**Background**

Forest owners and thinning contractors take logs out of stands where a tractor is too wide and too heavy. They need a small radio-controlled forestry crawler. It pulls logs in with a winch, takes up their front ends and drags them to the road while the operator walks beside it. We plan 20 machines a year.

**Goals**

- Pull with 16 kN on the winch rope, and reach logs 30 m away.
- Stand firm at full winch pull without being tied to a tree.
- Carry 1,000 kg of log ends up a 20 degree trail at 2 km/h or more; travel empty at 4.5 km/h or more.
- Lift a 300 kg log end from a rope point at least 1.25 m above the ground.
- Halt all motion and the power source on a stop command or loss of radio, and hold on a slope.

**Constraints**

- In transport position: at most 1,350 mm wide, 2,600 mm long and 1,800 mm high, and 1,300 kg, for a car trailer.
- Mean ground pressure at most 25 kPa with full load; ground clearance at least 150 mm.
- A full day's work away from mains power. Fuel may be brought in cans.
- Mud, rain, stumps and branches. The guard round the power unit must bear 1 kN at any place on its frame.
- It must hold five choker chains, 7 mm thick and 2 m long, and take attachments with a 50 mm square shank and a 16 mm pin.
- Electrical supply 12 V.
- Repairable by a farm workshop with trade parts.
- Production cost at most EUR 30,000 a machine, tooling included.

**Design reasoning**

**1. What the trail and the rope ask**

I assume 1,165 kg for the machine with chains. With 1,000 kg of logs it weighs 21.2 kN. A 20 degree trail takes 21.2 × sin 20° = 7.3 kN, and rolling at an assumed 10 % takes 2.0 kN. The tracks must therefore give 9.3 kN together. If the loaded machine rocks over a log on one axle, each of that axle's wheels bears 10.6 kN. The winch rope pulls with 16 kN high above the deck.

**2. Tracks without a mould**

- Each track touches 1,440 mm of ground and is 400 mm wide: 21.2 kN / (2 × 1.44 × 0.4 m²) = 18 kPa. Tracks 250 mm wide would give 29 kPa and fail.
- A moulded rubber track of our own needs a tool. At an assumed EUR 50,000 that is EUR 2,500 a machine in the first year, so I avoid it.
- I wrap 10 mm conveyor belting round three bought industrial wheels a side. Thirty sawn channel cleats are bolted through it to bent guides inside.
- The tyres drive by friction and by the guides, which lie in every second tread groove. A bolted plate fastener closes the belt, so it can be opened in the forest.
- The rear axles slide 60 mm to set the tension.

**3. One engine, four oil consumers**

- A battery for 8 h at an assumed mean of 4 kW holds 32 kWh, about 270 kg at 120 Wh/kg. It costs too much mass and money, so I take a 13.2 kW petrol engine.
- Chains and clutches could drive the tracks, but the winch and the load carrier need power and brakes too. Oil serves all of them.
- A tandem pump of 2 × 5.5 cm³ at 180 bar needs 11 cm³ × 18 MPa / 2π = 31.5 Nm before losses. The engine gives 35 Nm, which leaves 3.5 Nm for losses; whether it keeps its speed with both pumps at full pressure is to be tested.
- Each front wheel sits directly on a wheel motor. In low gear (630 cm³) it gives 1,420 Nm, or 1,420 / 0.245 m = 5.8 kN a track and 11.6 kN together, at 2.6 km/h. A fixed 315 cm³ motor would pull only half of that and fail on the trail; a fixed 630 cm³ motor is too slow empty. The motors are two-speed, and high gear gives 5.2 km/h.
- The motors bring their own bearings and spring-applied brakes.

**4. One shield that carries and anchors**

- A fixed bunk with a separate anchor spade needs a second frame and still a cylinder. I tilt floor, wall and apron as one shield, from 6.5 degrees up to 39.8 degrees down. Its lip meets level ground at about 26 degrees and can dig about 100 mm deeper.
- The pivot lies close to the rear axle, so that the apron can swing round the tracks.
- One 80/40 cylinder in the hull pulls 3,770 mm² × 18 MPa = 68 kN on a lever of at least 232 mm: 15.7 kNm. The tracks' whole pull on a chain rack asks 11.6 kN × 0.95 m = 11.0 kNm, and 1,000 kg at the floor's rear edge adds 2.5 kNm.
- A holding valve on the cylinder keeps the shield up if a hose bursts.
- The racks have eight slots, 10 mm wide, for the chains. Two boxes behind the wall take their tails. A receiver behind a bolted cover takes the 50 mm shank.

**5. A narrow drum and a post**

- The drum gives 850 Nm. On the first layer that is 850 / 0.053 m = 16 kN; on the full drum, 850 / 0.089 m = 9.5 kN.
- The drum is 66 mm wide and the guide sheave 440 mm away, so the rope runs off line by less than 4 degrees. A drum twice as wide would double that, and the rope would wind unevenly. I accept seven layers instead.
- The sheave sends the rope nearly level through a window in the shield's wall, between two hardened rollers. Two upright rollers take side pulls.
- The sheave hangs on a 90 mm square column with 10 mm wall, which runs down to the belly. At 16 kN of rope the sheave pulls it back with 24.6 kN and down with 13.4 kN. At the deck that makes 24.6 × 0.475 + 13.4 × 0.11 = 13.2 kNm, and 13.2 kNm / 66,500 mm³ = 198 MPa in S355. A 5 mm wall would reach about 310 MPa.

**6. The overhead rope point**

- A boom of 70 × 6 mm square tube swings on top of the column and is pinned by hand at one of three heights. Its head slides to one of three holes.
- At 4.7 kN of rope, the most that the controls let through, the sheave pulls down with 6.9 kN, 0.9 m from where the tube leaves its sleeve. There the tube sees 6.2 kNm / 27,200 mm³ = 230 MPa.
- A boom for 16 kN would need more than three times that strength. I limit the rope instead: the winch starts on a 60 bar relief, and a load pin at the boom's foot stops it, at about 3.5 kN with the head in the outer hole.

**7. Stopping**

The radio's stop contact and a mushroom button hold two relays in series. When these drop, the valves centre, the brakes close, the fuel shuts off and the magnetos are earthed. A two-axis tilt sensor tells the receiver how the machine stands, so that it can stop winding in and driving forward before the machine tips back. A switch fixed at 30 degrees would be late on level ground, and wouldn't stop the tracks. Paying out and backing stay free. The angles aren't set yet: they are to be worked out before release, and must let the loaded machine up a 20 degree trail.

**8. Making 20 a year**

- Hull and shield: mostly S355 plate, laser-cut, folded where needed and welded. This needs no tools of its own. Pin holes are reamed in line after welding; the motor rings are faced and bored after they are welded to their tubes.
- Lip: 450 HB wear plate, preheated for welding.
- Hatch covers, tank and guard panels: S235 sheet. Guard frame: 35 × 3 mm tube with one bend radius of 60 mm.
- Hubs, rollers, sheaves and most pins: C45, turned; the upright rollers are sawn from hollow bar. Rollers are induction-hardened where the rope runs. Pins with locknuts have induction-hardened and ground shanks.
- Bought: engine, pump, motors, valves, cylinder, winch gearbox, wheels, bearings, cooler, radio, rope and chains.

**9. Hoses and cables**

Track and cylinder hoses drop through one grommeted opening in the deck and run inside the hull. The pump's pressure hoses lie in loops, which take up the engine's shaking. Most cables run under the hood to the receiver and relay box.

**10. Assembly and service**

1. Weld and paint hull, shield, boom, guard and tank.
2. Fit axles, hubs and track motors, then cylinder and winch.
3. Pin in the shield frame and screw on its bunk.
4. Bolt up each track on a table with its wheels inside, and push it onto the hubs.
5. Fit tanks, valves and battery; lower in the engine with its pump.
6. Lower the guard over them, lay hoses and cables, and fit hood and front panel.
7. Pin on the boom, wind on the rope and hang the chains.

Hood and front panel come off to reach the engine and battery. Two hatches open the hull.

**11. Check against the brief**

- Winch pull: met on the first layer only, 16 kN; missed above it, down to 9.5 kN with a full drum. The buyer has yet to say whether the first layer is enough. If not, the drum needs 16 × 0.089 m = 1.42 kNm, and so a stronger motor and gearbox.
- Rope reach: met, about 33 m after three dead turns and the way to the rollers.
- Standing firm at full pull: missed. I estimate that the nose starts to lift at about 11 kN. More mass in front would cost trailer load. Before release, the rope needs a lower way out for harder pulls, well below 11 / 16 = 0.69 of its present height over the tipping edge, where 16 kN would just lift the nose. Where it leaves the shield, and what carries the pull there, are still to be worked out; the model lacks it. Weight alone won't stop the machine sliding either: it is 11.4 kN against 16 kN. What the dug-in lip can hold must be reckoned, then proved in soil.
- Loaded climb: met on pull for the carried ends alone, 11.6 kN against 9.3 kN, at 2.6 km/h. Tails that bear another 1,000 kg on the ground add 9.8 × sin 20° = 3.4 kN before friction, and only 2.3 kN is left: with them it is missed. Question to the buyer, to be settled before release: may such logs be winched up the steepest stretches one at a time? Grip, the drag of the logs' tails and whether the nose stays down are to be tested.
- Empty speed: met, 5.2 km/h.
- Overhead lift: height met, sheave at 1,406 mm. The load is to be tested: 300 kg needs 2.9 kN before friction, and on a full drum the 60 bar relief leaves only 9.5 / 3 = 3.2 kN. If friction takes the difference, the relief must be set higher and the boom reckoned anew.
- Stop and holding: provided for; stopping distance and slope holding to be tested.
- Size: met, 1,200 mm wide, about 2,310 mm long and just over 1,600 mm high.
- Mass: met, 1,100 kg nominal; my estimate with chains is 1,165 kg, to be weighed.
- Ground pressure: met, 18 kPa. Clearance: met, 170 mm under the hatch bolts.
- A day without mains: met by refuelling. I expect about three hours from 7 litres, to be tested.
- Mud, rain, stumps and branches: sealed hubs, drain holes, a 10 mm belly plate and the guard; to be tested.
- Guard: to be tested as a whole frame; taken as simple beams, its tubes reach up to about 130 MPa at 1 kN.
- Chains, shank and 12 V: met, with eight 10 mm slots for five 7 mm chains, a receiver 52 mm wide inside with 16.5 mm pin holes, and a 12 V battery.
- Workshop repair: met for wheels, bearings, belting and hydraulics, which are trade parts.
- Cost: not costed, so the EUR 30,000 isn't shown; parts and hours must be priced before release. Belting, bought wheels and laser-cut plate serve it.

One weak spot remains in the shield. With the tracks' whole pull on a rack, I expect small areas at the cheeks' pointed rear ends to yield. Keels and gussets back them, but not enough by that estimate: the 6 mm cheeks must become thicker there before release. A pull test must then show whether that is enough.

design.py (build123d, millimetres) builds the pieces and their assembly, and ends with product, the parts list, where each made piece names the folder of its shop programs. Part 1 of 6:

FILE: design.py
"""Kapsen 18 RC: a radio-controlled forestry crawler with winch, tilting shield and boom.

x runs across, y from the shield to the engine, z up.
"""
import math
from functools import cache

from build123d import *


SIDES = (1, -1)  # right, left
LOW = (Align.CENTER, Align.CENTER, Align.MIN)
HIGH = (Align.CENTER, Align.CENTER, Align.MAX)


def sin(degrees):
    return math.sin(math.radians(degrees))


def cos(degrees):
    return math.cos(math.radians(degrees))


def tan(degrees):
    return math.tan(math.radians(degrees))


def step(point, angle, along, left=0):
    """The point so far along a heading, and so far to the left of it."""
    return (point[0] + along * cos(angle) - left * sin(angle), point[1] + along * sin(angle) + left * cos(angle))


# ---- shop standards
BEND_R = {2: 3, 3: 4, 4: 5, 5: 7, 6: 14, 8: 18, 10: 24}  # inside bend radius by sheet thickness
CLEAR = {3: 3.4, 4: 4.5, 6: 6.6, 8: 9, 10: 11, 12: 13.5, 14: 15.5}  # clearance holes by thread
PITCH = {3: 0.5, 4: 0.7, 6: 1, 8: 1.25, 10: 1.5, 12: 1.75, 14: 2, 16: 2, 20: 2.5, 24: 3}
HEX = {6: (10, 4), 8: (13, 5.3), 10: (16, 6.4), 12: (18, 7.5), 14: (21, 8.8), 16: (24, 10)}  # ISO 4017: across flats, head
LOCKNUT = {8: (13, 6.8, 9.2), 10: (16, 8.4, 11.4), 12: (18, 10.8, 14.4), 14: (21, 12.8, 17), 16: (24, 14.8, 19.6), 20: (30, 18, 24), 24: (36, 21.5, 28.7)}  # ISO 7040
WASHER = {12: (13, 24, 2.5), 16: (17, 30, 3), 20: (21, 37, 3), 24: (25, 44, 4)}  # ISO 7089
SUNK_D = 22.4  # ISO 10642 M10
WELD_GAP, FIT_UP, LEAD_IN = 0.1, 0.15, 1  # FIT_UP: a side, where round or square stock goes through a plate, up to 1, is bridged by the weld
PIN_THREAD, PIN_FLATS, PIN_HEX_H = {16: 12, 20: 16, 30: 20}, {20: 27, 30: 36}, 8  # a pin's thread and its hexagon head, by its diameter
PIN_PLAY, PIN_FLOAT, PIN_HEAD, PIN_COLLAR = 0.06, 0.5, 6, 10
HUB_KEY, DRUM_KEY = (12, 8, 40, 5), (14, 9, 80, 5.5)  # DIN 6885 A: width, height, length, depth of the seat
FINE = 1.5  # pitch of the wheel bolts, the filler and the drain plug
NIPPLE_THREAD, GREASE_HOLE, GREASE_RUN_OUT = 8, 3, 6  # for grease nipples DIN 71412 A, M6
CLIPS_BY_PIN, CLIP_FLOAT = {16: (4, 78), 25: (5, 97)}, 0.3  # R-clips DIN 11024 by their pin: wire, length

# ---- tracks and wheels
TRACK_X, TRACK_W, BELT_T = 400, 400, 10
BELT_SQUEEZE = 0.5  # the bolts draw cleat and guide so far into the rubber
TYRE_R, TYRE_W, RIM_R = 240, 140, 103
TREAD_GROOVES, TREAD_GROOVE = 21, (30, 8)  # every second one takes a guide; width, depth
CLEATS, CLEAT_W, CLEAT_H, CLEAT_T, CLEAT_L = 30, 50, 20, 5, 390
CLEAT_BOLT_X, CLEAT_PHASE = 165, 12
SPLICE, SPLICE_BOLTS, SPLICE_PITCH, SPLICE_HOLE_D, SPLICE_AFTER = (384, 64, 2), 10, (38, 36), 7.5, 17  # the belt's ends butt between this cleat and the next
GUIDE_W, GUIDE_T, GUIDE_R = 25, 5, 8
GUIDE_HALF = [(66, 0), (90, 72), (138, 0), (190, 0)]  # middle line of one horn
AXLE_Z = TYRE_R + BELT_T - BELT_SQUEEZE + CLEAT_H
REAR_Y, MIDDLE_Y, FRONT_Y = 20, 670, 1460
WHEELBASE = FRONT_Y - REAR_Y
WHEEL_BOLTS, WHEEL_PCD, WHEEL_BORE, DISC_T = 5, 140, 94, 5  # 5 x 140 wheel fixing with a 94 centre hole
WHEEL_SEAT_D, WHEEL_BOLT_L = 21, 21  # 60 degree cone seats for M14 x 1.5

# ---- hull
HULL_X, HULL_T, BELLY_T = 175, 10, 10
HULL_IN = HULL_X - HULL_T
BELLY_Z, DECK_Z, DECK_T = 180, 640, 10
UNDER_DECK = DECK_Z - DECK_T
TAIL_Y, TAIL_Z, STEP_Y, DECK_Y, NOSE_Y = -130, 470, 300, 322, 1690
DECK_TONGUE = (45, 290)  # half width and rear edge; it carries the pressure leaf, between the shield's ears
BELLY = [(TAIL_Y, 250), (-60, BELLY_Z), (1590, BELLY_Z), (NOSE_Y, 300), (NOSE_Y, UNDER_DECK)]
COLUMN, COLUMN_WALL, COLUMN_Y, COLUMN_FOOT, COLUMN_TOP = 90, 10, 805, BELLY_Z + BELLY_T, 1235
COLUMN_BACK = COLUMN_Y - COLUMN / 2
BULKHEAD_T = 10
BULKHEAD_Y = (COLUMN_BACK - BULKHEAD_T, 1270)
AXLE_RIB_Z, SNIPE = 305, 15
HATCH, HATCH_BOLTS, HATCH_T, HATCH_Y, HATCH_Z = (200, 160), (230, 190), 4, 600, 460  # in the belly, in the nose
HOSE_WAY_X, HOSE_WAY_Z, HOSE_WAY_D = 100, (300, 520), 90
DECK_WAY = (-110, 1110, 100, 190)  # x, y, width, length of the hose opening
BRACKET_Y, BRACKET_L, BRACKET_H = (960, 1500), 330, 70
GUSSET_W, GUSSET_H = 55, 260
FENDER = [(HULL_X, 812), (470, 812), (536, 868), (536, 1520), (402, NOSE_Y)]
TOW_EYE, TOW_EYE_R, LASHING_HOLE, EYE_D = (1728, 560), 40, (-85, 420), 32  # in each hull side, for towing, lashing and lifting
RIM_T, RIM_H = 4, 26

# ---- axles and hubs, measured outward from the hull side
AXLE_PLATE = (180, 120, 20)
AXLE_BOLTS = (130, 76)
TAKE_UP, TENSION_LUG, TENSION_GAP, TENSION_OUT = 60, (20, 50, 28), 32, 13
SPIGOT_D, AXLE_D = 50, 60
# taper roller bearings: bore, outside, width, cone width, cup width, roller
INNER_BEARING, OUTER_BEARING = (50, 80, 20, 20, 15.5, 7), (35, 72, 18.25, 17, 15, 8.6)  # 32010, 30207
AXLE_FILLET, CAGE_ROOM = 1, (72, 4)  # at the inner bearing: the radius at the axle's shoulder; diameter and depth of the hub's relief
CONE_PLAY, CUP_GRIP = 0.01, 0.045  # the standing cones are pushed onto h6, the turning cups are pressed into R7
SEAL_W = 8
HUB_BACK, INNER_SEAT, OUTER_SEAT, HUB_FACE, HUB_NOSE = 168, 180, 232, 235, 262
HUB_D, HUB_FLANGE_D, HUB_FLANGE_T, HUB_WAIST, HUB_NOSE_D = 94, 170, 16, 66, 80
PILOT_D, PILOT_END = WHEEL_BORE - 0.3, HUB_FACE + 10
AXLE_NUT_AT = OUTER_SEAT + OUTER_BEARING[2]
AXLE_END = 287
MOTOR_TUBE, MOTOR_RING = (140, 6, 92), (190, 18)
MOTOR_PILOT, MOTOR_PCD, MOTOR_FLANGE_T = 125, 160, 18  # wheel motor flange: pilot 125, 4 x M12 on 160
MOTOR_FACE = MOTOR_TUBE[2] + MOTOR_RING[1]
MOTOR_BACK, MOTOR_PORT = -120, (28, 30, -137)  # the shift port lies between the two working ports
DRIVE_HUB_BACK, DRIVE_HUB_D, HUB_NUT_AT, HUB_NUT_ROOM = 175, 76, 231, 70
TAPER_D, TAPER_L, TAPER, TAPER_THREAD = 45, 54, 0.1, (30, 2, 28)  # ISO 775 shaft end 45, 1 : 10, with M30 x 2
DRIVE_KEY_AT, DRIVE_KEY_D = DRIVE_HUB_BACK + TAPER_L / 2, 42

# ---- shield
PIVOT, PIVOT_D, PAD_D, PAD_T = (60, 385), 30, 90, 12
TILT = (-6.5, 39.8)  # the cylinder's two ends are the stops
FLOOR_Z, FLOOR_T, FLOOR_EDGE = 655, 8, -197
UNDER_FLOOR = FLOOR_Z - FLOOR_T
APRON_SCREW_X, APRON_SCREW_Y, BEARER_SCREW = (512, 255), -160, (234, 155)  # and one in the middle of the apron's row
WALL_Y, WALL_T, WALL_X, CREASE_Z, WALL_LEAN = 235, 8, 453, 1069, 22
CREASE, WALL_UP = (WALL_Y, CREASE_Z), 90 + WALL_LEAN
WALL_SHOULDER, WALL_TOP, WALL_TOP_X = 212, 258, 370
WINDOW = (160, 44, 220)  # width, from, to along the upper wall; its lower edge clears the rope with the shield down
CHEEK_FLARE, CHEEK_LEAN, CHEEK_T = 17, 6.2, 6
CHEEK_CURVE = [(-125, 662), (44, 790), (94, 930), (91, 1000), (74, 1072)]
CHEEK_NOTCH = (50, 62)
APRON_T, APRON_X, APRON_LOW_X, APRON_FLANGE_Y = 8, 598, 458, -120
APRON_KNEE = (-250, UNDER_FLOOR)
APRON_UPPER, APRON_LOWER = 180 + 50, 180 + 63  # headings of the two facets
APRON_UPPER_L, APRON_LOWER_L, WING_L = 208, 175, 163
APRON_WAIST = step(APRON_KNEE, APRON_UPPER, APRON_UPPER_L)
APRON = [(APRON_FLANGE_Y, UNDER_FLOOR), APRON_KNEE, APRON_WAIST, step(APRON_WAIST, APRON_LOWER, APRON_LOWER_L)]
APRON_HOLE_D, APRON_TOP_HOLES, APRON_LOW_HOLES = 14, [(46, 34)], [(341, 124), (433, 124)]
COVER_W, COVER_UP, COVER_DOWN, COVER_GAP = 100, 56, 134, 1
COVER_SCREW, STRAP = (102, 76), (250, 40, 10)
LIP_T, LIP_FROM, LIP_H, LIP_NOTCH = 10, 148, 137, (302, 266, 68)
RIB_X, RIB_T = 138, 12
BEAM, BEAM_WALL, LIP_BEAM_FROM, LIP_BEAM_L = 50, 5, 137, 900  # the lip's beam and the hitch's
HITCH, HITCH_WALL, HITCH_Y, HITCH_Z = 60, 4, (-275, -140), 465  # receiver for a 50 mm (2 inch) square shank
HITCH_PIN_D, HITCH_PIN_AT, HITCH_BEAM_Y = 16.5, 63.5, -235
BEARER = (110, WALL_Y, 280, 12)  # from y, to y, half width, thickness
EAR_Y, EAR_BOLT_Y, EAR_BOLT_OFF, EAR_W = 283, 263, 28, 104  # floor and bearer run on behind the wall, and are bolted together each side of a rib
EAR_X = RIB_X + RIB_T / 2
RIB_FRONT = [(PIVOT[0] - 6, PIVOT[1] - 73), (EAR_Y, 607)]
APRON_GUSSET_X, APRON_GUSSET_T, KNEE_BEAM_FROM = 545, 12, 14  # a beam in the apron's knee runs from each rib to a gusset under the cheek's rear tip
KEEL, KEEL_IN = (180, 20, 10), 12  # length, height, thickness; under the floor, so far inside its edge, it backs a cheek's thin tail
SHIELD_UP, SHIELD_SWITCH_R = 8, 100  # the rib covers the shield switch up to this tilt; the switch's distance from the pivot
SHIELD_SWITCH, SHIELD_SWITCH_SCREWS, SHIELD_SWITCH_SEAT = (50, 25, 10), [(17, 0), (30, 0)], 5  # about the middle of its sensing face
BOSS_D, BOSS_L, PIVOT_BUSH = 60, 40, (30, 34, 30)
TORQUE_TUBE, TORQUE_TUBE_D, TORQUE_TUBE_WALL = (110, 530), 60, 6
ROD_PIN, BASE_PIN, EYE_PIN_D, EYE_W, LUG_T, LUG_R = (210, 590), (621, 441), 30, 35, 15, 35
LUG_X, BASE_LUG_R = EYE_W / 2 + 0.5, 32
BORE_D, ROD_D, BARREL_D, CYLINDER_CLOSED, CYLINDER_STROKE = 80, 40, 92, 410, 200  # pulls 68 kN at 180 bar
EYE_R, EYE_NECK, ROD_NECK, CYLINDER_BASE, PISTON_L, GLAND_L = 30, 34, 48, 20, 40, 65  # the rod is necked down to its eye's width so far from the pin
CYLINDER_PORTS, CYLINDER_PORT_H = (60, 288), 52  # base, rod side
HOLDING_VALVE, HOLDING_PORT_Y, HOLDING_PORT_H, PIPE_D = (70, 64, 36), 17, 104, 12  # flanged to a pad at the rod side's port
HOLDING_SCREWS, HOLDING_THREAD = (54, 48), 11
CYLINDER_L = math.dist(ROD_PIN, BASE_PIN)
CYLINDER_HEADING = math.degrees(math.atan2(ROD_PIN[1] - BASE_PIN[1], ROD_PIN[0] - BASE_PIN[0]))
WALL_BEAM_AT, WALL_BEAM_T = WINDOW[2], 10  # behind the wall, over the window
WALL_BEAM_EDGE = [(390, 25, 8), (250, 70, 60), (85, 70, 60), (35, 50, 120)]  # x, depth and radius; the block passes over its waist
RACK_FROM, RACK_H, RACK_T, RACK_BEVEL = 105, 52, 10, 22
RACK_LAP = WALL_TOP - WALL_BEAM_AT - WALL_BEAM_T  # the racks lie on the wall's back and stand on its beam
RACK_SLOTS, RACK_SLOT_W, RACK_SLOT_DEEP = (158, 209, 260, 311), 10, 38
CHAIN_D, CHAIN_PITCH, CHAIN_W = 7, 28, 24
CHAIN_SEAT = (WALL_TOP + RACK_H - RACK_SLOT_DEEP + CHAIN_W / 2 + 0.05, WALL_T + 3)  # along the wall and behind its face
CHAIN_TAIL, CHAIN_HEAP = (-3, -13, -28, -53, -90, -90, -90), (24, 88, 90)  # headings of the links behind the wall; the other 60 lie in the box as one heap
CHAIN_BOX, CHAIN_BOX_AT, CHAIN_BOX_T = (196, 100, 140), (241, 30), 2  # width, depth, height; x, and along the wall
ROLLER_D, ROLLER_L, JOURNAL_D, JOURNAL_L = 60, 232, 20, 20
ROLLER_ALONG, ROLLER_OUT = (205, 90), 52  # upper, lower
BLOCK_T, BLOCK_L, BLOCK_FOOT, BLOCK_R, BLOCK_BOLT = 25, 96, 14, 22, 35
ROLLER_BUSH = (20, 23, 21.5, 30, 1.5)
BLOCK_X = ROLLER_L / 2 + 0.5 + ROLLER_BUSH[4]
ROLLERS = [step(CREASE, WALL_UP, along, ROLLER_OUT) for along in ROLLER_ALONG]
JOURNAL_END = BLOCK_X + JOURNAL_L
SIDE_ROLLER_D, SIDE_ROLLER_WALL, SIDE_ROLLER_L, SIDE_ROLLER_X, SIDE_ROLLER_BACK = 57, 18, 225, 52, 39  # upright, behind the window
SIDE_ROLLER_PLAY = 2  # along its pin, between the welded beam and lug
SIDE_ROLLER_GAP, SIDE_LUG, SIDE_GREASE_AT = SIDE_ROLLER_L + 2 * ROLLER_BUSH[4] + SIDE_ROLLER_PLAY, (70, 20, 10), 45  # the lug's root, radius and thickness
SIDE_LUG_AT = WALL_BEAM_AT - SIDE_ROLLER_GAP

# ---- winch
ROPE_D = 6
WINCH, WINCH_X, WINCH_T, WINCH_W, WINCH_TOP, WINCH_FOOT_X = (440, 756), 62, 8, 220, 110, 139
WINCH_FEET = (113, 90)
DRUM_D, DRUM_W, DRUM_FLANGE_D, DRUM_FLANGE_T, DRUM_SEAT = 100, 66, 214, 15, 90  # narrow and deep, for a fleet angle under 4 degrees
DRUM_WELD = 10  # leg of the fillet outside each flange, which takes the coil's thrust
DRUM_JOURNALS, DRUM_SHOULDERS, DRUM_ENDS, DRUM_KEY_AT = (50, 40), (60, 50), (-158, 120), -114  # in the gearbox, in the bearing
ROPE_L, DEAD_TURNS, LAYERS = 35000, 3, 7
COIL_D = DRUM_D + 2 * LAYERS * ROPE_D
END_WASHER = (60, 8)
LEAF_W, LEAF_T, LEAF_R, LEAF_HEEL, LEAF_FOOT, LEAF_L = 62, 1.2, 6, 303, 58, 185  # presses on the coil, and brakes the free drum
LEAF_BOLT, LEAF_FREE = (16, 345), 19  # it is bent 19 degrees further: 70 N on the full drum, 15 N on the empty one
ANCHOR, ANCHOR_D, ANCHOR_DEEP, ANCHOR_THREAD = (-25, -45, 22), 7, 70, 30  # mouth of the hole that takes the rope's inner end
BRAKE_WAY, BRAKE_PORTS = 45, ((89, 60), (54, 60))  # angle; radius and height on the gearbox, on the motor
TIE_D, TIE_AT = 25, (90, 90)
GEARBOX_PCD, GEARBOX_L, WINCH_RATIO, WINCH_MOTOR_L, MOTOR_HOLES = 130, 160, 5, 135, 106.4  # SAE A two-bolt flange
GEARBOX_D, CLUTCH_AT, CLUTCH_L, CLUTCH_TURN = 150, 75, 80, 90
GUIDE_SHEAVE = (695, 1115)
GUARD_T, GUARD_RISE, GUARD_TAB, GUARD_SKIRT = 3, 6, (144, 30), 50
GUARD_BOLTS = [(55, WINCH_TOP - 15), (80, DECK_Z - WINCH[1] - 30)]  # on the gearbox plate, on the hull side
SHEAVE_D, SHEAVE_W, SHEAVE_ROOT = 100, 28, 82
SHEAVE_BEARING = (20, 42, 30, 29, 29)  # SL04 5004-PP: bore, outside, widths of the inner and the outer ring, race
SHEAVE_GRIP = 0.025  # the turning outer ring is pressed into N7, which leaves its rollers some clearance
SHEAVE_GROOVE_R, SHEAVE_FLANK = 4, 45  # the flanks' angle is from the sheave's plane
SHEAVE_GAP, SHEAVE_LUG_T, SHEAVE_LUG_R, SHEAVE_LUG_ROOT = 31, 10, 58, 170
KEEPER_D, KEEPER_GAP, KEEPER_WAYS = 10, 2, (60, -30)  # bars that keep a slack rope in the guide sheave's groove
ROPE_Y = ROLLERS[1][0] - ROLLER_D / 2 - ROPE_D / 2
FERRULE_Z, SLIDER_L, SLIDER_LEAN = 1000, 24, 34

# ---- boom
BOOM_PIVOT, BOOM_PIN_D, BOOM_RAISE = (835, 1312), 25, 30
BOOM, BOOM_WALL, SLEEVE, SLEEVE_WALL = 70, 6, 80, 4
ROOT_SLOPE, JIB_SLOPE = 21, 8
ROOT_FROM, ROOT_L, JIB_L = 35, 385, 830
SLEEVE_FROM, SLEEVE_TO, ROOT_BOLT_AT = -45, 225, 75
COLLAR, COLLAR_T, COLLAR_PLAY = 96, 8, 0.8
FISH_T, FISH_HALF, FISH_BODY, FISH_TIPS = 5, 23, 50, (125, 110)  # the fish plates' tips: on the root, on the jib
KINK = step(BOOM_PIVOT, 180 - ROOT_SLOPE, ROOT_L)
MITRE = (ROOT_SLOPE - JIB_SLOPE) / 2
JIB_HOLES, HEAD_PIN_D, HEAD_L = (520, 635, 750), 16, 150
BOOM_CHEEK_T, BOOM_BOSS_D, REST_AT, STOP_AT, STOP_D = 10, 40, 130, -30, 16
BOOM_TOP, STOP_L = BOOM_RAISE + 3, COLUMN + 2 * BOOM_CHEEK_T + 20  # on its stop the boom's pad stands 7 over the top hole; the stop is welded outside the cheeks
REST_PAD, FLAG_AT, FLAG_T = (64, 60, 8), 42, 8
RESTS = [step(BOOM_PIVOT, 180 - ROOT_SLOPE - lift, REST_AT, (SLEEVE + BOOM_PIN_D) / 2 + REST_PAD[2]) for lift in (0, BOOM_RAISE / 2, BOOM_RAISE)]
BOOM_STOP = step(BOOM_PIVOT, 180 - ROOT_SLOPE - BOOM_TOP, STOP_AT, (SLEEVE + STOP_D) / 2)
HEAD_LUG_W, HEAD_LUG_T, SWING_DROP, SWING_L, SHEAVE_DROP = 62, 8, 60, 84, 90  # short enough for the tilting wall to pass under the block at every hole
SWING_HEAD, SWING_FLATS = (24, 3), (9, 8)  # the swing pin's head is round and low; it is held by two flats on its tail, so far apart and so long
BLOCK_CHEEK_T, BLOCK_CHEEK_W, BLOCK_CHEEK_UP, BLOCK_BRIDGE, BLOCK_BRIDGE_W = 15, 80, 4, 52, 32  # the bridge runs under the sheave
JAW_T, JAW_R = 5, 42  # the block's short side, over which the rope is laid in

# ---- cage
TUBE_D, TUBE_WALL, TUBE_BEND_R, COPE_END = 35, 3, 60, 8
CAGE_X, FOOT_T = 420, 8
RAIL_Z = DECK_Z + FOOT_T + TUBE_D / 2
ARCH_Y, HOOP_Y, FRONT_HOOP_Y, BUMPER_Y, RAIL_JOINT_Y = 950, 1250, 1640, 1768, 1540
SILL_Y = ARCH_Y - TUBE_BEND_R - 18
ARCH_HALF = [(CAGE_X, 1040), (85, 1352)]
HOOP_HALF = [(CAGE_X, 1128), (270, 1278)]
WAIST_Z, BUMPER_Z, BRACE_X = 1020, 860, 30
SIDE_FRAME = [(1005, RAIL_Z + COPE_END), (1005, 790), (1195, WAIST_Z), (FRONT_HOOP_Y - COPE_END, WAIST_Z)]
PANEL_T, PANEL_INSET = 3, TUBE_D / 2 + WELD_GAP
STITCH, REAR_STITCH = (70, 8), (66, 12)  # notches between the weld tabs of a panel
LOUVRE_W, LOUVRE_Z, LOUVRE_Y, LOUVRE_PITCH, LOUVRE_RISE = 24, 745, 1095, 72, (160, 170, 170, 190, 120, 100)
HOOD_SLOT = (230, 30)
CAGE_FEET = [(130, SILL_Y, -90), (-130, SILL_Y, -90), (CAGE_X, 1675, 180), (-CAGE_X, 1675, 0)]  # x, y, heading
FOOT_L, FOOT_W, FOOT_BOLT = 50, 30, 32
BASKET = (100, 370, 150, 870, 1050)  # from x, to x, depth, from z, to z
SCREEN = [(880, 695), (880, 1160), (912, 1226)]
SCREEN_X, SCREEN_POSTS, POST_D = (-392, -150), [(-378, 1030), (-378, 805), (-190, 805)], 20
LEVER_TOP, LEVER_SLOPE, LEVER_L, LEVER_D, LEVER_WALL, LEVER_X = (985, 985), -20, 660, 25, 2.5, -462
CLIPS_AT, CLIP_T, CLIP_D = (301, 620), 15, 44
HANDLE_FROM, HANDLE_L, HANDLE_OUT, HANDLE_D, HANDLE_WALL, HANDLE_R = (1260, 730), 240, 75, 20, 2, 35
STOP_BUTTON, STOP_WINDOW, STOP_RECESS, STOP_T = (1570, 935), (64, 92), 14, 2  # the button's head stands 22 proud of the panel
KEY_SWITCH_AT, TILT_SENSOR_AT, SENSOR_WAY, SENSOR_WAY_D = (260, 1095), (170, 1170), (115, 1255), 20  # in the rear panel
HANGER_X, HANGER_Z, HANGER_BOLTS, HANGER_T = 165, 1105, (180, 70), 6
TAB, TAB_Z, PANEL_PLAY = (40, 30, 8), (730, 1080), 1.5  # the front panel comes off
HOOD_TAB_X = 135  # the hood lifts off
LAMP_TAB, LAMP_TAB_X, LAMP_HOLE = (28, 34, 4), -8, 20
WINCH_HOSE_WAY = (-125, 730, 44, 84)

# ---- power pack and electrics
MOUNT_X, MOUNT_Y, MOUNT_D, MOUNT_H = 185, (1345, 1585), 50, 30
ENGINE_PLATE_T, ENGINE_Y, CRANK_H = 8, 1300, 127
ENGINE_Z = DECK_Z + MOUNT_H + ENGINE_PLATE_T
CRANK_Z = ENGINE_Z + CRANK_H
ENGINE_FEET = [(side * 98, y) for y in (45, 145) for side in SIDES]
BELL_L, BELL_PCD, PUMP_L, PUMP_PILOT, PUMP_PORTS = 120, 146, 175, 82.55, (35, 115)  # SAE A pilot
CRANK_D, PUMP_SHAFT_D = 25.4, 19.05
PUMP_Y = ENGINE_Y - BELL_L
TANK_X, TANK_Y, TANK, TANK_T, TANK_LID_T, TANK_FOOT = 255, 1138, (270, 275, 290), 3, 8, 32
TANK_BOLTS, TANK_RAISE, FILTER_AT, FILLER_AT, FILTER_BOLTS, FILTER_D = (240, 315), 10, (85, 5), (85, -100), 96, 66
CLEAN_OUT_AT, CLEAN_OUT, CLEAN_OUT_RIM, CLEAN_OUT_T, GASKET_T, GASKET_SQUEEZE = (-54, -69), (104, 84), 24, 5, 2, 0.3
DRAIN_AT, DRAIN_D, DRAIN_BOSS, DRAIN_WAY_D, DRAIN_SEAL = (85, -38), 18, (32, 15), 50, (18.7, 26, 1.5)
OUTLET, OUTLET_D, OUTLET_WALL, OUTLET_OUT, OUTLET_IN = (1240, 705), 32, 2, 25, 60  # y and z of the tank's outlet
ELBOW, ELBOW_L = (-36, OUTLET[1] - CRANK_Z, 100), 25  # the pump's suction elbow
PUMP_ELBOW_X, VALVE_ELBOW_X, ELBOW_UP = -64, 18, 25  # the pressure hoses rise from elbows and lie in loops
VALVE_X, VALVE_Y, VALVE_L, VALVE_BOLTS = -240, 1105, 240, (110, 200)
VALVE_SECTIONS, VALVE_PORT_Z = (-60, -20, 20, 60), (60, 115, 30)  # winch, shield, left track, right track; two working ports, and the tracks' shift ports
VALVE_EXTRAS = [(40, 150, 34, 40), (-60, 150, 34, 40), (-60, 100, 24, 58)]  # y, z, diameter, length: shift solenoid, winch relief's solenoid, winch pressure switch
BATTERY_AT, BATTERY, BATTERY_STRAP = (308, 1449), (175, 207, 190), (40, 3, 36)
BATTERY_PAD = (40, 180, 5)  # 8 thick before the strap squeezes it
TRAY_W, TRAY_RIM, POLE_CLAMPS = 120, 30, ((44, 50, 30), (30, 40, 18))
FUEL_AT, FUEL_TANK, FUEL_WALL, FUEL_BOLTS = (-308, 1450), (170, 250, 185), 3, (110, 280)
NECK_AT, NECK_D, NECK_SLOPE, NECK_SPIGOT = (-345, 1180, 1020), 38, 45, 45  # the knee of the filler neck, in the open bay behind the hood
NECK_H, NECK_EAR, NECK_BOLT_X, NECK_BOLT_Z, NECK_HOLES = 75, (56, 56), -380, 1062, [(0, 16), (0, -16)]
TILT_SENSOR, TILT_SENSOR_BOLTS = (60, 44, 30), 44
COOLER_AT, COOLER, COOLER_BOLTS = (-175, 1020), 210, 184
BOARD, BOARD_T = (130, 90), 1.6
BOARD_HOLES = [*[(x, y) for x in (-60, 60) for y in (-40, 40)], (5, -22)]
CASE, CASE_LID, CASE_WALL, CASE_BOSS, CASE_SCREWS = (160, 120, 60), 20, 3, 10, (146, 106)
GLAND_X, KILL_GLAND_Y = (-50, -30, -10, 10, 30, 50), 15

# ---- flanged bearing UCF208
UCF_A = 130  # side of the flange
UCF_W = 100  # hub diameter at the flange
UCF_E = 102  # bolt spacing
UCF_HOLE = 16  # bolt hole
UCF_G = 16  # flange thickness
UCF_HUB = 36  # height of the housing
UCF_I = 21  # height of the bearing's middle
UCF_BORE = 40  # shaft diameter
UCF_SEAT = 80  # ball seat of the insert
UCF_B = 49.2  # inner ring's length
UCF_SHORT = 19  # inner ring from the middle to its short end
UCF_BO = 21  # insert's outer ring width
UCF_RIM = 51.8  # inner ring's outside
UCF_GRUB = 8  # two grub screws, 120 degrees apart
UCF_KEY = 4  # hexagon key for them
UCF_END = 8  # grub screws from the long end

# ---- stop button
ESTOP_D = 22  # threaded body in the hole
ESTOP_COLLAR = 29.5  # collar diameter
ESTOP_COLLAR_H = 11  # collar height
ESTOP_HEAD = 40  # mushroom head diameter
ESTOP_HEAD_H = 19  # head height
ESTOP_RISE = 39  # head's top above the panel
ESTOP_TRAVEL = 5  # travel to the latch
ESTOP_MAX_PANEL = 5  # thickest panel
ESTOP_NUT = 29  # fixing ring diameter
ESTOP_NUT_H = 6  # fixing ring height
ESTOP_DEEP = 47  # depth behind the panel's front
ESTOP_BLOCK_W = 10  # width of one contact block
ESTOP_BLOCK_L = 38  # length of the contact blocks
ESTOP_BLOCKS = 2  # contact blocks side by side
ESTOP_SCREW = 5.5  # head of a terminal screw

# ---- key switch
KEYLOCK_BEZEL = 30  # bezel diameter
KEYLOCK_RIM = 9  # bezel height above the panel
KEYLOCK_FACE = 19  # diameter of the turning part in the bezel
KEYLOCK_TALL = 42  # highest point above the panel
KEYLOCK_DRAWN = 45
KEYLOCK_BLOCKS = 1  # contact blocks, side by side
KEYLOCK_DEPTH = 45  # depth behind the panel's front, without wires


# ==== sketch helpers

def rounded(corners):
    """A face from corners (x, y) or (x, y, radius)."""
    points = [c[:2] for c in corners]
    if sum(a[0] * b[1] - a[1] * b[0] for a, b in zip(points, points[1:] + points[:1])) < 0:
        points.reverse()
    face = Face(Wire.make_polygon(points))
    for x, y, radius in (c for c in corners if len(c) == 3):
        face = face.fillet_2d(radius, [face.vertices().sort_by_distance((x, y, 0))[0]])
    return face


def heading(a, b):
    return math.degrees(math.atan2(b[1] - a[1], b[0] - a[0]))


def turns(points):
    """The angle turned to the left at each inner point of a line."""
    return [(heading(b, c) - heading(a, b) + 180) % 360 - 180 for a, b, c in zip(points, points[1:], points[2:])]


def shifted(points, left):
    """The line that runs parallel, so far to the left."""
    ways = [heading(a, b) for a, b in zip(points, points[1:])]
    return [step(p, way, -left * tan(turn / 2), left) for p, way, turn in zip(points, ways[:1] + ways, [0, *turns(points), 0])]


def folded(points, t, radius=None):
    """The section of a folded sheet that has one face on the points and lies to their left (t < 0: right)."""
    radius, other, bends = radius or BEND_R[abs(t)], shifted(points, t), turns(points)
    near = [(*p, radius + abs(t) * (turn * t > 0)) for p, turn in zip(points[1:], bends)]
    far = [(*p, radius + abs(t) * (turn * t < 0)) for p, turn in zip(other[1:], bends)]
    return rounded([points[0], *near, points[-1], other[-1], *far[::-1], other[0]])


def both(half):
    """A line across the machine from its right half: right end first."""
    return [*half, *[(-p[0], *p[1:]) for p in half[::-1]]]


def pairs(points):
    return [(side * x, y) for x, y in points for side in SIDES]


def grid(x, y):
    return pairs([(x / 2, y / 2), (x / 2, -y / 2)])


def ring(d, count, start=0):
    return [step((0, 0), start + k * 360 / count, d / 2) for k in range(count)]


def facet(point, angle):
    """The plane across the machine that runs from a point (y, z) at an angle."""
    return Plane((0, *point), x_dir=(1, 0, 0), z_dir=(0, -sin(angle), cos(angle)))


def stitches(a, b, count):
    """Places of the notches along a panel's edge from a to b."""
    return [Location(step(a, heading(a, b), math.dist(a[:2], b[:2]) * (k + 0.5) / count), heading(a, b)) for k in range(count)]


def turned(profile):
    """A body of revolution about z from corners (radius, z)."""
    with BuildPart() as part:
        with BuildSketch(Plane.XZ):
            add(rounded(profile))
        revolve(axis=Axis.Z)
    return part.part


def sleeve_profile(bore, d, low, high, edge=0.5):
    r, big = bore / 2, d / 2
    return [(r + edge, low), (big - edge, low), (big, low + edge), (big, high - edge), (big - edge, high), (r + edge, high), (r, high - edge), (r, low + edge)]


def blind_thread(d, deep):
    """The room of a tapped hole that runs down from the origin, with its drill's run-out and point."""
    core, floor = (d - PITCH[d]) / 2, deep + 3 * PITCH[d]
    return turned([(0, 0), (d / 2, 0), (d / 2, -deep), (core, -deep), (core, core / tan(59) - floor), (0, -floor)])


def round_tube(d, wall, length):
    with BuildPart() as tube:
        with BuildSketch():
            Circle(d / 2)
            Circle(d / 2 - wall, mode=Mode.SUBTRACT)
        extrude(amount=length)
    return tube.part


def square_tube(size, wall, start, end, mitres=(0, 0)):
    """A hollow section along y, its ends mitred about x."""
    with BuildPart() as tube:
        with BuildSketch(Plane.XZ.offset(size - start)):
            RectangleRounded(size, size, 2 * wall)
            RectangleRounded(size - 2 * wall, size - 2 * wall, wall, mode=Mode.SUBTRACT)
        extrude(amount=start - end - 2 * size)
        split(bisect_by=Plane((0, start, 0), z_dir=(0, 1, -tan(mitres[0]))))
        split(bisect_by=Plane((0, end, 0), z_dir=(0, -1, tan(mitres[1]))))
    return tube.part


def bent_tube(points, copes=(), d=TUBE_D, wall=TUBE_WALL, radius=TUBE_BEND_R):
    """A tube bent through points; copes: (point, direction) of the tubes that its ends are notched for."""
    start, ahead = Vector(points[0]), Vector(points[1])
    with BuildPart() as tube:
        with BuildLine() as path:
            FilletPolyline(*points, radius=radius) if len(points) > 2 else Line(*points)
        with BuildSketch(Plane(start, z_dir=ahead - start)):
            Circle(d / 2)
            if wall:
                Circle(d / 2 - wall, mode=Mode.SUBTRACT)
        sweep(path=path.wire())
        for point, way in copes:
            with Locations(Plane(point, z_dir=way)):
                Cylinder(TUBE_D / 2, 2 * d, mode=Mode.SUBTRACT)
    return tube.part


# ==== hull

RIB_WAY = heading(*RIB_FRONT)
RIB_OFF = math.dist(RIB_FRONT[0], PIVOT) * sin(heading(RIB_FRONT[0], PIVOT) - RIB_WAY)
SHIELD_SWITCH_AT = step(PIVOT, RIB_WAY - math.degrees(math.asin(RIB_OFF / SHIELD_SWITCH_R)) + SHIELD_UP, SHIELD_SWITCH_R)


def make_hull_side():
    corner = BEND_R[BELLY_T] + BELLY_T
    with BuildPart() as side:
        with BuildSketch(Plane.YZ):
            add(rounded([BELLY[0], *[(*p, corner) for p in BELLY[1:-1]], BELLY[-1], (DECK_Y, UNDER_DECK), (STEP_Y, TAIL_Z, 60), (TAIL_Y, TAIL_Z, 50)]))
            with Locations(TOW_EYE):
                Circle(TOW_EYE_R)
                Rectangle(TOW_EYE[0] - NOSE_Y, 2 * TOW_EYE_R, align=(Align.MAX, Align.CENTER))
            with Locations(TOW_EYE, LASHING_HOLE):
                Circle(EYE_D / 2, mode=Mode.SUBTRACT)
            with Locations((FRONT_Y, AXLE_Z)):
                Circle(MOTOR_TUBE[0] / 2 - MOTOR_TUBE[1], mode=Mode.SUBTRACT)
            with Locations(PIVOT):
                Circle(PIVOT_D / 2, mode=Mode.SUBTRACT)
            with Locations((MIDDLE_Y, AXLE_Z)), Locations(*grid(*AXLE_BOLTS)):
                Circle(CLEAR[12] / 2, mode=Mode.SUBTRACT)
            with Locations((REAR_Y, AXLE_Z)), Locations(*grid(*AXLE_BOLTS)):
                SlotCenterToCenter(TAKE_UP, CLEAR[12], mode=Mode.SUBTRACT)
        extrude(amount=HULL_T)
        with Locations(Plane.YZ), Locations(*about(WINCH, pairs(GUARD_BOLTS[1:]))):
            Hole(4)
        with Locations(Plane.YZ), Locations(*about(SHIELD_SWITCH_AT, SHIELD_SWITCH_SCREWS)):
            Hole(2)
    return side.part


HATCHES = [Location((0, HATCH_Y, BELLY_Z), (180, 0, 0)), Location((0, NOSE_Y, HATCH_Z), (-90, 0, 0))]


def make_belly():
    with BuildPart() as belly:
        with BuildSketch(Plane.YZ):
            add(folded(BELLY, BELLY_T))
        extrude(amount=HULL_IN, both=True)
        with Locations(*[(0, y, BELLY_Z) for y in (COLUMN_Y, sum(BULKHEAD_Y) / 2, FRONT_Y)]):
            Hole(10, 2 * BELLY_T)  # drains
        for hatch in HATCHES:
            with BuildSketch(Plane(hatch)):
                RectangleRounded(*HATCH, 25)
                with Locations(*grid(*HATCH_BOLTS)):
                    Circle(4)
            extrude(amount=-BELLY_T, mode=Mode.SUBTRACT)
    return belly.part


def make_hatch_cover():
    with BuildPart() as cover:
        with BuildSketch():
            RectangleRounded(*[size + 28 for size in HATCH_BOLTS], 14)
            with Locations(*grid(*HATCH_BOLTS)):
                Circle(CLEAR[8] / 2, mode=Mode.SUBTRACT)
        extrude(amount=HATCH_T)
    return cover.part


def cross_plate(top):
    """The outline of a plate that stands across the hull; water runs through its sniped corners."""
    low = BELLY_Z + BELLY_T
    return rounded(both([(HULL_IN - SNIPE, low), (HULL_IN, low + SNIPE), (HULL_IN, top)]))


def make_axle_rib():
    with BuildPart() as rib:
        with BuildSketch(Plane.XZ):
            add(cross_plate(AXLE_RIB_Z))
        extrude(amount=BULKHEAD_T / 2, both=True)
    return rib.part


def grommet(hole, t):
    """A rubber channel round the edge of a hole in a plate that lies from z = 0 to t."""
    with BuildPart() as channel:
        for grown, low, high in ((0, 0, t), (3, -3, 0), (3, t, t + 3)):
            with BuildSketch(Plane.XY.offset(low)):
                add(offset(hole, grown, mode=Mode.PRIVATE) if grown else hole)
                add(offset(hole, -4, mode=Mode.PRIVATE), mode=Mode.SUBTRACT)
            extrude(amount=high - low)
    return channel.part


def make_bulkhead_grommet():
    return grommet(Circle(HOSE_WAY_D / 2), BULKHEAD_T)


def make_deck_grommet():
    return grommet(RectangleRounded(*DECK_WAY[2:], 20), DECK_T)


def make_bulkhead():
    with BuildPart() as bulkhead:
        with BuildSketch(Plane.XZ):
            add(cross_plate(UNDER_DECK))
            with Locations(*pairs([(HOSE_WAY_X, z) for z in HOSE_WAY_Z])):
                Circle(HOSE_WAY_D / 2, mode=Mode.SUBTRACT)
        extrude(amount=-BULKHEAD_T)
    return bulkhead.part


def about(centre, points):
    return [(centre[0] + x, centre[1] + y) for x, y in points]


WINCH_FOOT_HOLES = about((0, WINCH[0]), grid(2 * WINCH_FEET[0], 2 * WINCH_FEET[1]))
MOUNT_HOLES = pairs([(MOUNT_X, y) for y in MOUNT_Y])
TANK_HOLES = about((TANK_X, TANK_Y), grid(*TANK_BOLTS))
VALVE_HOLES = about((VALVE_X - 45, VALVE_Y), grid(*VALVE_BOLTS))
FUEL_HOLES = about(FUEL_AT, grid(*FUEL_BOLTS))
STRAP_HOLE_Y = BATTERY[1] / 2 + BATTERY_STRAP[2] - 13
BATTERY_HOLES = about(BATTERY_AT, [(0, STRAP_HOLE_Y), (0, -STRAP_HOLE_Y)])
CAGE_HOLES = [step((x, y), way, FOOT_BOLT) for x, y, way in CAGE_FEET]
LEAF_HOLES = pairs([LEAF_BOLT])


def make_deck():
    edge = [(*DECK_TONGUE, 6), (DECK_TONGUE[0], DECK_Y, 10), (HULL_X, DECK_Y), FENDER[0], *[(*p, BEND_R[RIM_T]) for p in FENDER[1:-1]], FENDER[-1]]
    with BuildPart() as deck:
        with BuildSketch():
            add(rounded(both(edge)))
            with Locations((0, COLUMN_Y)):
                RectangleRounded(COLUMN + 2 * FIT_UP, COLUMN + 2 * FIT_UP, 2 * COLUMN_WALL, mode=Mode.SUBTRACT)
            with Locations(DECK_WAY[:2]):
                RectangleRounded(*DECK_WAY[2:], 20, mode=Mode.SUBTRACT)
            with Locations(*about((TANK_X, TANK_Y), [DRAIN_AT])):
                Circle(DRAIN_WAY_D / 2, mode=Mode.SUBTRACT)
        extrude(amount=-DECK_T)
        for d, holes in ((CLEAR[12], WINCH_FOOT_HOLES), (10, MOUNT_HOLES), (8, TANK_HOLES + VALVE_HOLES + FUEL_HOLES + BATTERY_HOLES + CAGE_HOLES + LEAF_HOLES)):
            with Locations(*holes):
                Hole(d / 2)
    return deck.part


def make_fender_rim():
    with BuildPart() as rim:
        with BuildSketch():
            add(folded(FENDER, -RIM_T))
        extrude(amount=RIM_H / 2, both=True)
    return rim.part


def make_fender_bracket():
    with BuildPart() as bracket:
        with BuildSketch(Plane.XZ):
            add(rounded([(0, 0), (BRACKET_L, 0), (BRACKET_L, -15, 5), (0, -BRACKET_H)]))
        extrude(amount=BULKHEAD_T / 2, both=True)
    return bracket.part


def make_column():
    return square_tube(COLUMN, COLUMN_WALL, 0, COLUMN_TOP - COLUMN_FOOT)


def make_column_gusset():
    with BuildPart() as gusset:
        with BuildSketch(Plane.XZ):
            add(rounded([(10, 0), (GUSSET_W, 0), (GUSSET_W, 20), (12, GUSSET_H), (0, GUSSET_H), (0, 10)]))
        extrude(amount=BULKHEAD_T / 2, both=True)
    return gusset.part


def make_boom_cheek():
    front, foot = COLUMN_Y + COLUMN / 2 - 10, COLUMN_TOP - 110
    with BuildPart() as cheek:
        with BuildSketch(Plane.YZ):
            add(rounded([(COLUMN_BACK + 10, foot, 5), (front, foot, 5), (front + 28, BOOM_PIVOT[1] + 28, 30), (RESTS[2][0] - 16, RESTS[2][1] + 34, 28),
                         (RESTS[1][0] - 30, RESTS[1][1] + 4, 60), (RESTS[0][0] - 30, RESTS[0][1] - 20, 28), (COLUMN_BACK + 10, COLUMN_TOP - 20, 40)]))
            with Locations(BOOM_PIVOT, *RESTS):
                Circle(BOOM_PIN_D / 2, mode=Mode.SUBTRACT)
            with Locations(BOOM_STOP):
                Circle(STOP_D / 2 + FIT_UP, mode=Mode.SUBTRACT)
        extrude(amount=BOOM_CHEEK_T)
        with Locations(Plane.YZ), Locations(step(BOOM_PIVOT, 180, FLAG_AT)):
            Hole(4)
    return cheek.part


def make_boom_stop():
    with BuildPart() as bar:
        Cylinder(STOP_D / 2, STOP_L)
    return bar.part


def lug(reach, root, radius, bore, t):
    """A lug about its hole at the origin, whose root lies reach away along +y."""
    with BuildPart() as plate:
        with BuildSketch(Plane.YZ):
            add(rounded([(0, radius), (0, -radius), (reach, -root / 2), (reach, root / 2)]))
            Circle(radius)
            Circle(bore / 2, mode=Mode.SUBTRACT)
        extrude(amount=t)
    return plate.part


def make_cylinder_lug():
    return lug(BULKHEAD_Y[0] - BASE_PIN[0], 170, BASE_LUG_R, EYE_PIN_D, LUG_T)


def make_sheave_lug():
    return lug(COLUMN_BACK - GUIDE_SHEAVE[0], SHEAVE_LUG_ROOT, SHEAVE_LUG_R, SHEAVE_BEARING[0], SHEAVE_LUG_T)


def make_rope_keeper():
    with BuildPart() as bar:
        Cylinder(KEEPER_D / 2, SHEAVE_GAP)
    return bar.part


def make_pivot_pad():
    with BuildPart() as pad:
        Cylinder(PAD_D / 2, PAD_T, align=LOW)
        Hole(PIVOT_D / 2)
    return pad.part


def make_tension_lug():
    with BuildPart() as block:
        with BuildSketch(Plane.YZ):
            half, high = TENSION_LUG[1] / 2, TENSION_LUG[2]
            add(rounded([(-half, 0), (half, 0), (half, high, 8), (-half, high, 8)]))
            with Locations((0, TENSION_OUT)):
                Circle(6, mode=Mode.SUBTRACT)
        extrude(amount=TENSION_LUG[0])
    return block.part


def make_motor_tube():
    return round_tube(*MOTOR_TUBE)


def make_motor_ring():
    with BuildPart() as flange:
        with BuildSketch():
            Circle(MOTOR_RING[0] / 2)
            Circle(MOTOR_PILOT / 2, mode=Mode.SUBTRACT)
        extrude(amount=MOTOR_RING[1])
        chamfer(flange.edges().group_by(Axis.Z)[-1].sort_by(SortBy.RADIUS)[0], LEAD_IN)
        with Locations(*ring(MOTOR_PCD, 4, 45)):
            Hole(6)
    return flange.part


# ==== running gear

def make_axle_plate():
    with BuildPart() as plate:
        with BuildSketch():
            RectangleRounded(*AXLE_PLATE[:2], 12)
            Circle(SPIGOT_D / 2 + FIT_UP, mode=Mode.SUBTRACT)
        extrude(amount=AXLE_PLATE[2])
        with Locations(*grid(*AXLE_BOLTS)):
            Hole(CLEAR[12] / 2)
    return plate.part


def thread_end(d, shoulder, end):
    """Corners of a threaded end with the washer's seat and the relief, from the shoulder to the axis."""
    root, seat, relief = d / 2 - 0.75 * PITCH[d], shoulder + 2, 3
    return [(d / 2, shoulder), (d / 2, seat), (root, seat), (root, seat + relief), (d / 2, seat + relief), (d / 2, end - 0.7 * PITCH[d]), (d / 2 - 0.7 * PITCH[d], end), (0, end)]


AXLE_TAPER = [((INNER_BEARING[0] - CONE_PLAY) / 2, INNER_SEAT + INNER_BEARING[2]), ((OUTER_BEARING[0] - CONE_PLAY) / 2, INNER_SEAT + INNER_BEARING[2] + 15)]

def make_stub_axle():
    inner, outer, plate = AXLE_TAPER[0][0], AXLE_TAPER[1][0], AXLE_PLATE[2]
    return turned([(0, 4), (SPIGOT_D / 2 - 1, 4), (SPIGOT_D / 2, 5), (SPIGOT_D / 2, plate), (AXLE_D / 2, plate), (AXLE_D / 2, INNER_SEAT - 2), (AXLE_D / 2 - 1, INNER_SEAT),
                   (inner, INNER_SEAT, AXLE_FILLET), *AXLE_TAPER, (outer, AXLE_NUT_AT - 2), (outer - 1, AXLE_NUT_AT - 1), *thread_end(24, AXLE_NUT_AT - 1, AXLE_END)])


def hub_outside(back, d):
    flange, pilot, under = HUB_FLANGE_D / 2, PILOT_D / 2, HUB_FACE - HUB_FLANGE_T
    return [(d / 2 - 1, back), (d / 2, back + 1), (d / 2, under), (flange - 1, under), (flange, under + 1), (flange, HUB_FACE - 1), (flange - 1, HUB_FACE), (pilot, HUB_FACE), (pilot, PILOT_END - 1), (pilot - 1, PILOT_END)]


def make_free_hub():
    inner, outer, shoulder = (INNER_BEARING[1] - CUP_GRIP) / 2, (OUTER_BEARING[1] - CUP_GRIP) / 2, INNER_SEAT + INNER_BEARING[2]
    room, deep = CAGE_ROOM
    with BuildPart() as hub:
        add(turned([*hub_outside(HUB_BACK, HUB_D), (HUB_NOSE_D / 2, PILOT_END), (HUB_NOSE_D / 2, HUB_NOSE - 1), (HUB_NOSE_D / 2 - 1, HUB_NOSE),
                    (outer + 1, HUB_NOSE), (outer, HUB_NOSE - 1), (outer, OUTER_SEAT), (HUB_WAIST / 2, OUTER_SEAT),
                    (HUB_WAIST / 2, shoulder + deep), (room / 2, shoulder + deep), (room / 2, shoulder), (inner, shoulder), (inner, HUB_BACK + 1), (inner + 1, HUB_BACK)]))
        with Locations(*ring(WHEEL_PCD, WHEEL_BOLTS)):
            Cylinder(7, 2 * HUB_NOSE, mode=Mode.SUBTRACT)
    return hub.part


def keyway_top(key, d):
    return d / 2 + key[1] - key[3] + 0.3


def on_taper(z):
    """The corner (radius, z) on the motor shaft's taper."""
    return (TAPER_D - TAPER * (z - DRIVE_HUB_BACK)) / 2, z


def make_drive_hub():
    """Drawn onto the motor's taper with 600 Nm on the nut; the taper alone then carries 1,500 Nm."""
    room = HUB_NUT_ROOM / 2
    with BuildPart() as hub:
        add(turned([*hub_outside(DRIVE_HUB_BACK, DRIVE_HUB_D), (room + 1, PILOT_END), (room, PILOT_END - 1), (room, HUB_NUT_AT), on_taper(HUB_NUT_AT), on_taper(DRIVE_HUB_BACK + 1), (TAPER_D / 2 + 1, DRIVE_HUB_BACK)]))
        with Locations(*ring(WHEEL_PCD, WHEEL_BOLTS)):
            Cylinder(7, 2 * HUB_NOSE, mode=Mode.SUBTRACT)
        Box(keyway_top(HUB_KEY, DRIVE_KEY_D), HUB_KEY[0], HUB_NOSE, align=(Align.MIN, Align.CENTER, Align.MIN), mode=Mode.SUBTRACT)
    return hub.part


def make_hub_nut():
    with BuildPart() as nut:
        add(hexagon(46, 20))
        Cylinder(28, 4, align=LOW)
        Hole(TAPER_THREAD[0] / 2)
    return nut.part


def make_hub_washer():
    return turned(sleeve_profile(CLEAR[12], END_WASHER[0], 0, END_WASHER[1]))


RACE, ROLLER_LEAN = 14, 12  # angles of a taper bearing's cup and rollers


def roller_middle(bearing):
    return (bearing[0] + bearing[1]) / 4 + 0.5, 0.52 * bearing[2]


def make_bearing_cup(bearing):
    (r, z), outside, wide = roller_middle(bearing), bearing[1] / 2, bearing[4]
    race = r + bearing[5] / 2 / cos(RACE) + 0.04
    return turned([(race - z * tan(RACE), 0), (outside, 0, 1.5), (outside, wide), (race + (wide - z) * tan(RACE), wide)])


def make_bearing_cone(bearing):
    (r, z), (bore, _, total, wide, _, roller) = roller_middle(bearing), bearing
    long, taper, count = 0.66 * wide, tan(RACE - ROLLER_LEAN), round(5 * r / roller)
    low, high = [r - roller / 2 + 0.2 + (at - z) * tan(2 * ROLLER_LEAN - RACE) for at in (total - wide, total - 3)]
    with BuildPart() as cone:
        add(turned([(bore / 2, total - wide), (low, total - wide), (high, total - 3), (high + 3, total - 2), (high + 3, total), (bore / 2, total, 1.5)]))
        with Locations(*[Rot(0, 0, k * 360 / count) * Location((r, 0, z), (0, ROLLER_LEAN, 0)) for k in range(count)]):
            Cone(roller / 2 - taper * long / 2, roller / 2 + taper * long / 2, long)
    return cone.part


def make_hub_seal():
    r, big = AXLE_D / 2, INNER_BEARING[1] / 2
    return turned([(r + 1.8, 0), (big - 0.7, 0), (big, 0.8), (big, SEAL_W), (big - 2.5, SEAL_W), (big - 2.8, 2.2), (r + 2.4, 2.2), (r + 2.9, 7), (r + 1.8, 7.6), (r, 5.8), (r + 1.6, 2.2)])


def make_hub_cap():
    r = OUTER_BEARING[1] / 2
    return turned([(r - 1.5, -7), (r, -7), (r, 0), (r + 2, 0), (r + 2, 2), (r - 3, 2), (r - 6, 30, 8), (0, 30), (0, 28.5), (r - 7.4, 28.5, 6.5), (r - 4.3, 0.5), (r - 1.5, 0.5)])


DISC_AT = HUB_FACE - (TRACK_X - HULL_X)
BEAD_W = 45


def make_rim():
    well, lip = RIM_R - 10, RIM_R + 15
    half = [(lip, BEAD_W + 8), (lip, BEAD_W), (RIM_R, BEAD_W), (RIM_R, 26), (well, 20)]
    under = [(well - 3, 22), (RIM_R - 3, 28), (RIM_R - 3, BEAD_W + 3), (lip - 3, BEAD_W + 3), (lip - 3, BEAD_W + 8)]
    disc = [(well - 3, DISC_AT), (WHEEL_BORE / 2, DISC_AT), (WHEEL_BORE / 2, DISC_AT + DISC_T), (well - 3, DISC_AT + DISC_T)]
    with BuildPart() as rim:
        add(turned([*half, *[(r, -z) for r, z in half[::-1]], *[(r, -z) for r, z in under[::-1]], *disc, *under]))
        with Locations(*[(x, y, DISC_AT + DISC_T) for x, y in ring(WHEEL_PCD, WHEEL_BOLTS)]):
            CounterSinkHole(8, WHEEL_SEAT_D / 2, DISC_T + 1, 60)
    return rim.part


def make_wheel_bolt():
    seat = WHEEL_SEAT_D / 2
    with BuildPart() as bolt:
        add(turned([(0, 4), (seat + 1, 4), (seat + 1, tan(60)), (8, (8 - seat) * tan(60)), (7, (8 - seat) * tan(60)), (7, 1 - WHEEL_BOLT_L), (6, -WHEEL_BOLT_L), (0, -WHEEL_BOLT_L)]))
        with Locations((0, 0, 4)):
            add(hexagon(19, 11))
    return bolt.part


def make_tyre():
    wide, wall = TYRE_W / 2, 16
    outside = [(RIM_R, BEAD_W), (RIM_R + 18, BEAD_W), (RIM_R + 45, wide, 40), (TYRE_R - 45, wide, 60), (TYRE_R, wide - 22, 14)]
    inside = [(TYRE_R - wall - 6, wide - 32), (TYRE_R - 52, wide - 10), (RIM_R + 50, wide - 10), (RIM_R + 20, BEAD_W - 14), (RIM_R, BEAD_W - 14)]
    flip = lambda line: [(p[0], -p[1], *p[2:]) for p in line[::-1]]
    with BuildPart() as tyre:
        add(turned([*outside, *flip(outside), *flip(inside), *inside]))
        with PolarLocations(TYRE_R, TREAD_GROOVES):
            Box(2 * TREAD_GROOVE[1], TREAD_GROOVE[0], TYRE_W, mode=Mode.SUBTRACT)
    return tyre.part


BELT_R = TYRE_R + BELT_T / 2
BELT_L = 2 * WHEELBASE + 2 * math.pi * BELT_R
CLEAT_RUNS = [CLEAT_PHASE + k * BELT_L / CLEATS for k in range(CLEATS)]
SPLICE_RUN = CLEAT_RUNS[SPLICE_AFTER] + BELT_L / CLEATS / 2
SPLICE_HOLES = [((k - (SPLICE_BOLTS - 1) / 2) * SPLICE_PITCH[0], side * SPLICE_PITCH[1] / 2) for side in SIDES for k in range(SPLICE_BOLTS)]


def belt_place(run):
    """A seat on the belt's outside, so far along it from over the rear axle; z points out of the loop."""
    half, run = divmod(run, BELT_L / 2)
    angle = -math.degrees(max(run - WHEELBASE, 0) / BELT_R) - 180 * half
    y = WHEELBASE - min(run, WHEELBASE) if half else min(run, WHEELBASE)
    return Location((0, y, 0), (angle, 0, 0)) * Pos(0, 0, TYRE_R + BELT_T - BELT_SQUEEZE)


def make_belt():
    with BuildPart() as belt:
        with BuildSketch(Plane.YZ), Locations((WHEELBASE / 2, 0)):
            SlotCenterToCenter(WHEELBASE, 2 * (TYRE_R + BELT_T))
            SlotCenterToCenter(WHEELBASE, 2 * TYRE_R, mode=Mode.SUBTRACT)
        extrude(amount=TRACK_W / 2, both=True)
        with Locations(*[belt_place(run) * Pos(side * CLEAT_BOLT_X, 0, 0) for run in CLEAT_RUNS for side in SIDES]):
            Cylinder(CLEAR[8] / 2, 3 * BELT_T, mode=Mode.SUBTRACT)
        with Locations(belt_place(SPLICE_RUN)), Locations(*SPLICE_HOLES):
            Cylinder(SPLICE_HOLE_D / 2, 3 * BELT_T, mode=Mode.SUBTRACT)
    return belt.part


SPLICE_NUT_H = 5
SPLICE_BOLT_L = BELT_T + SPLICE[2] + SPLICE_NUT_H
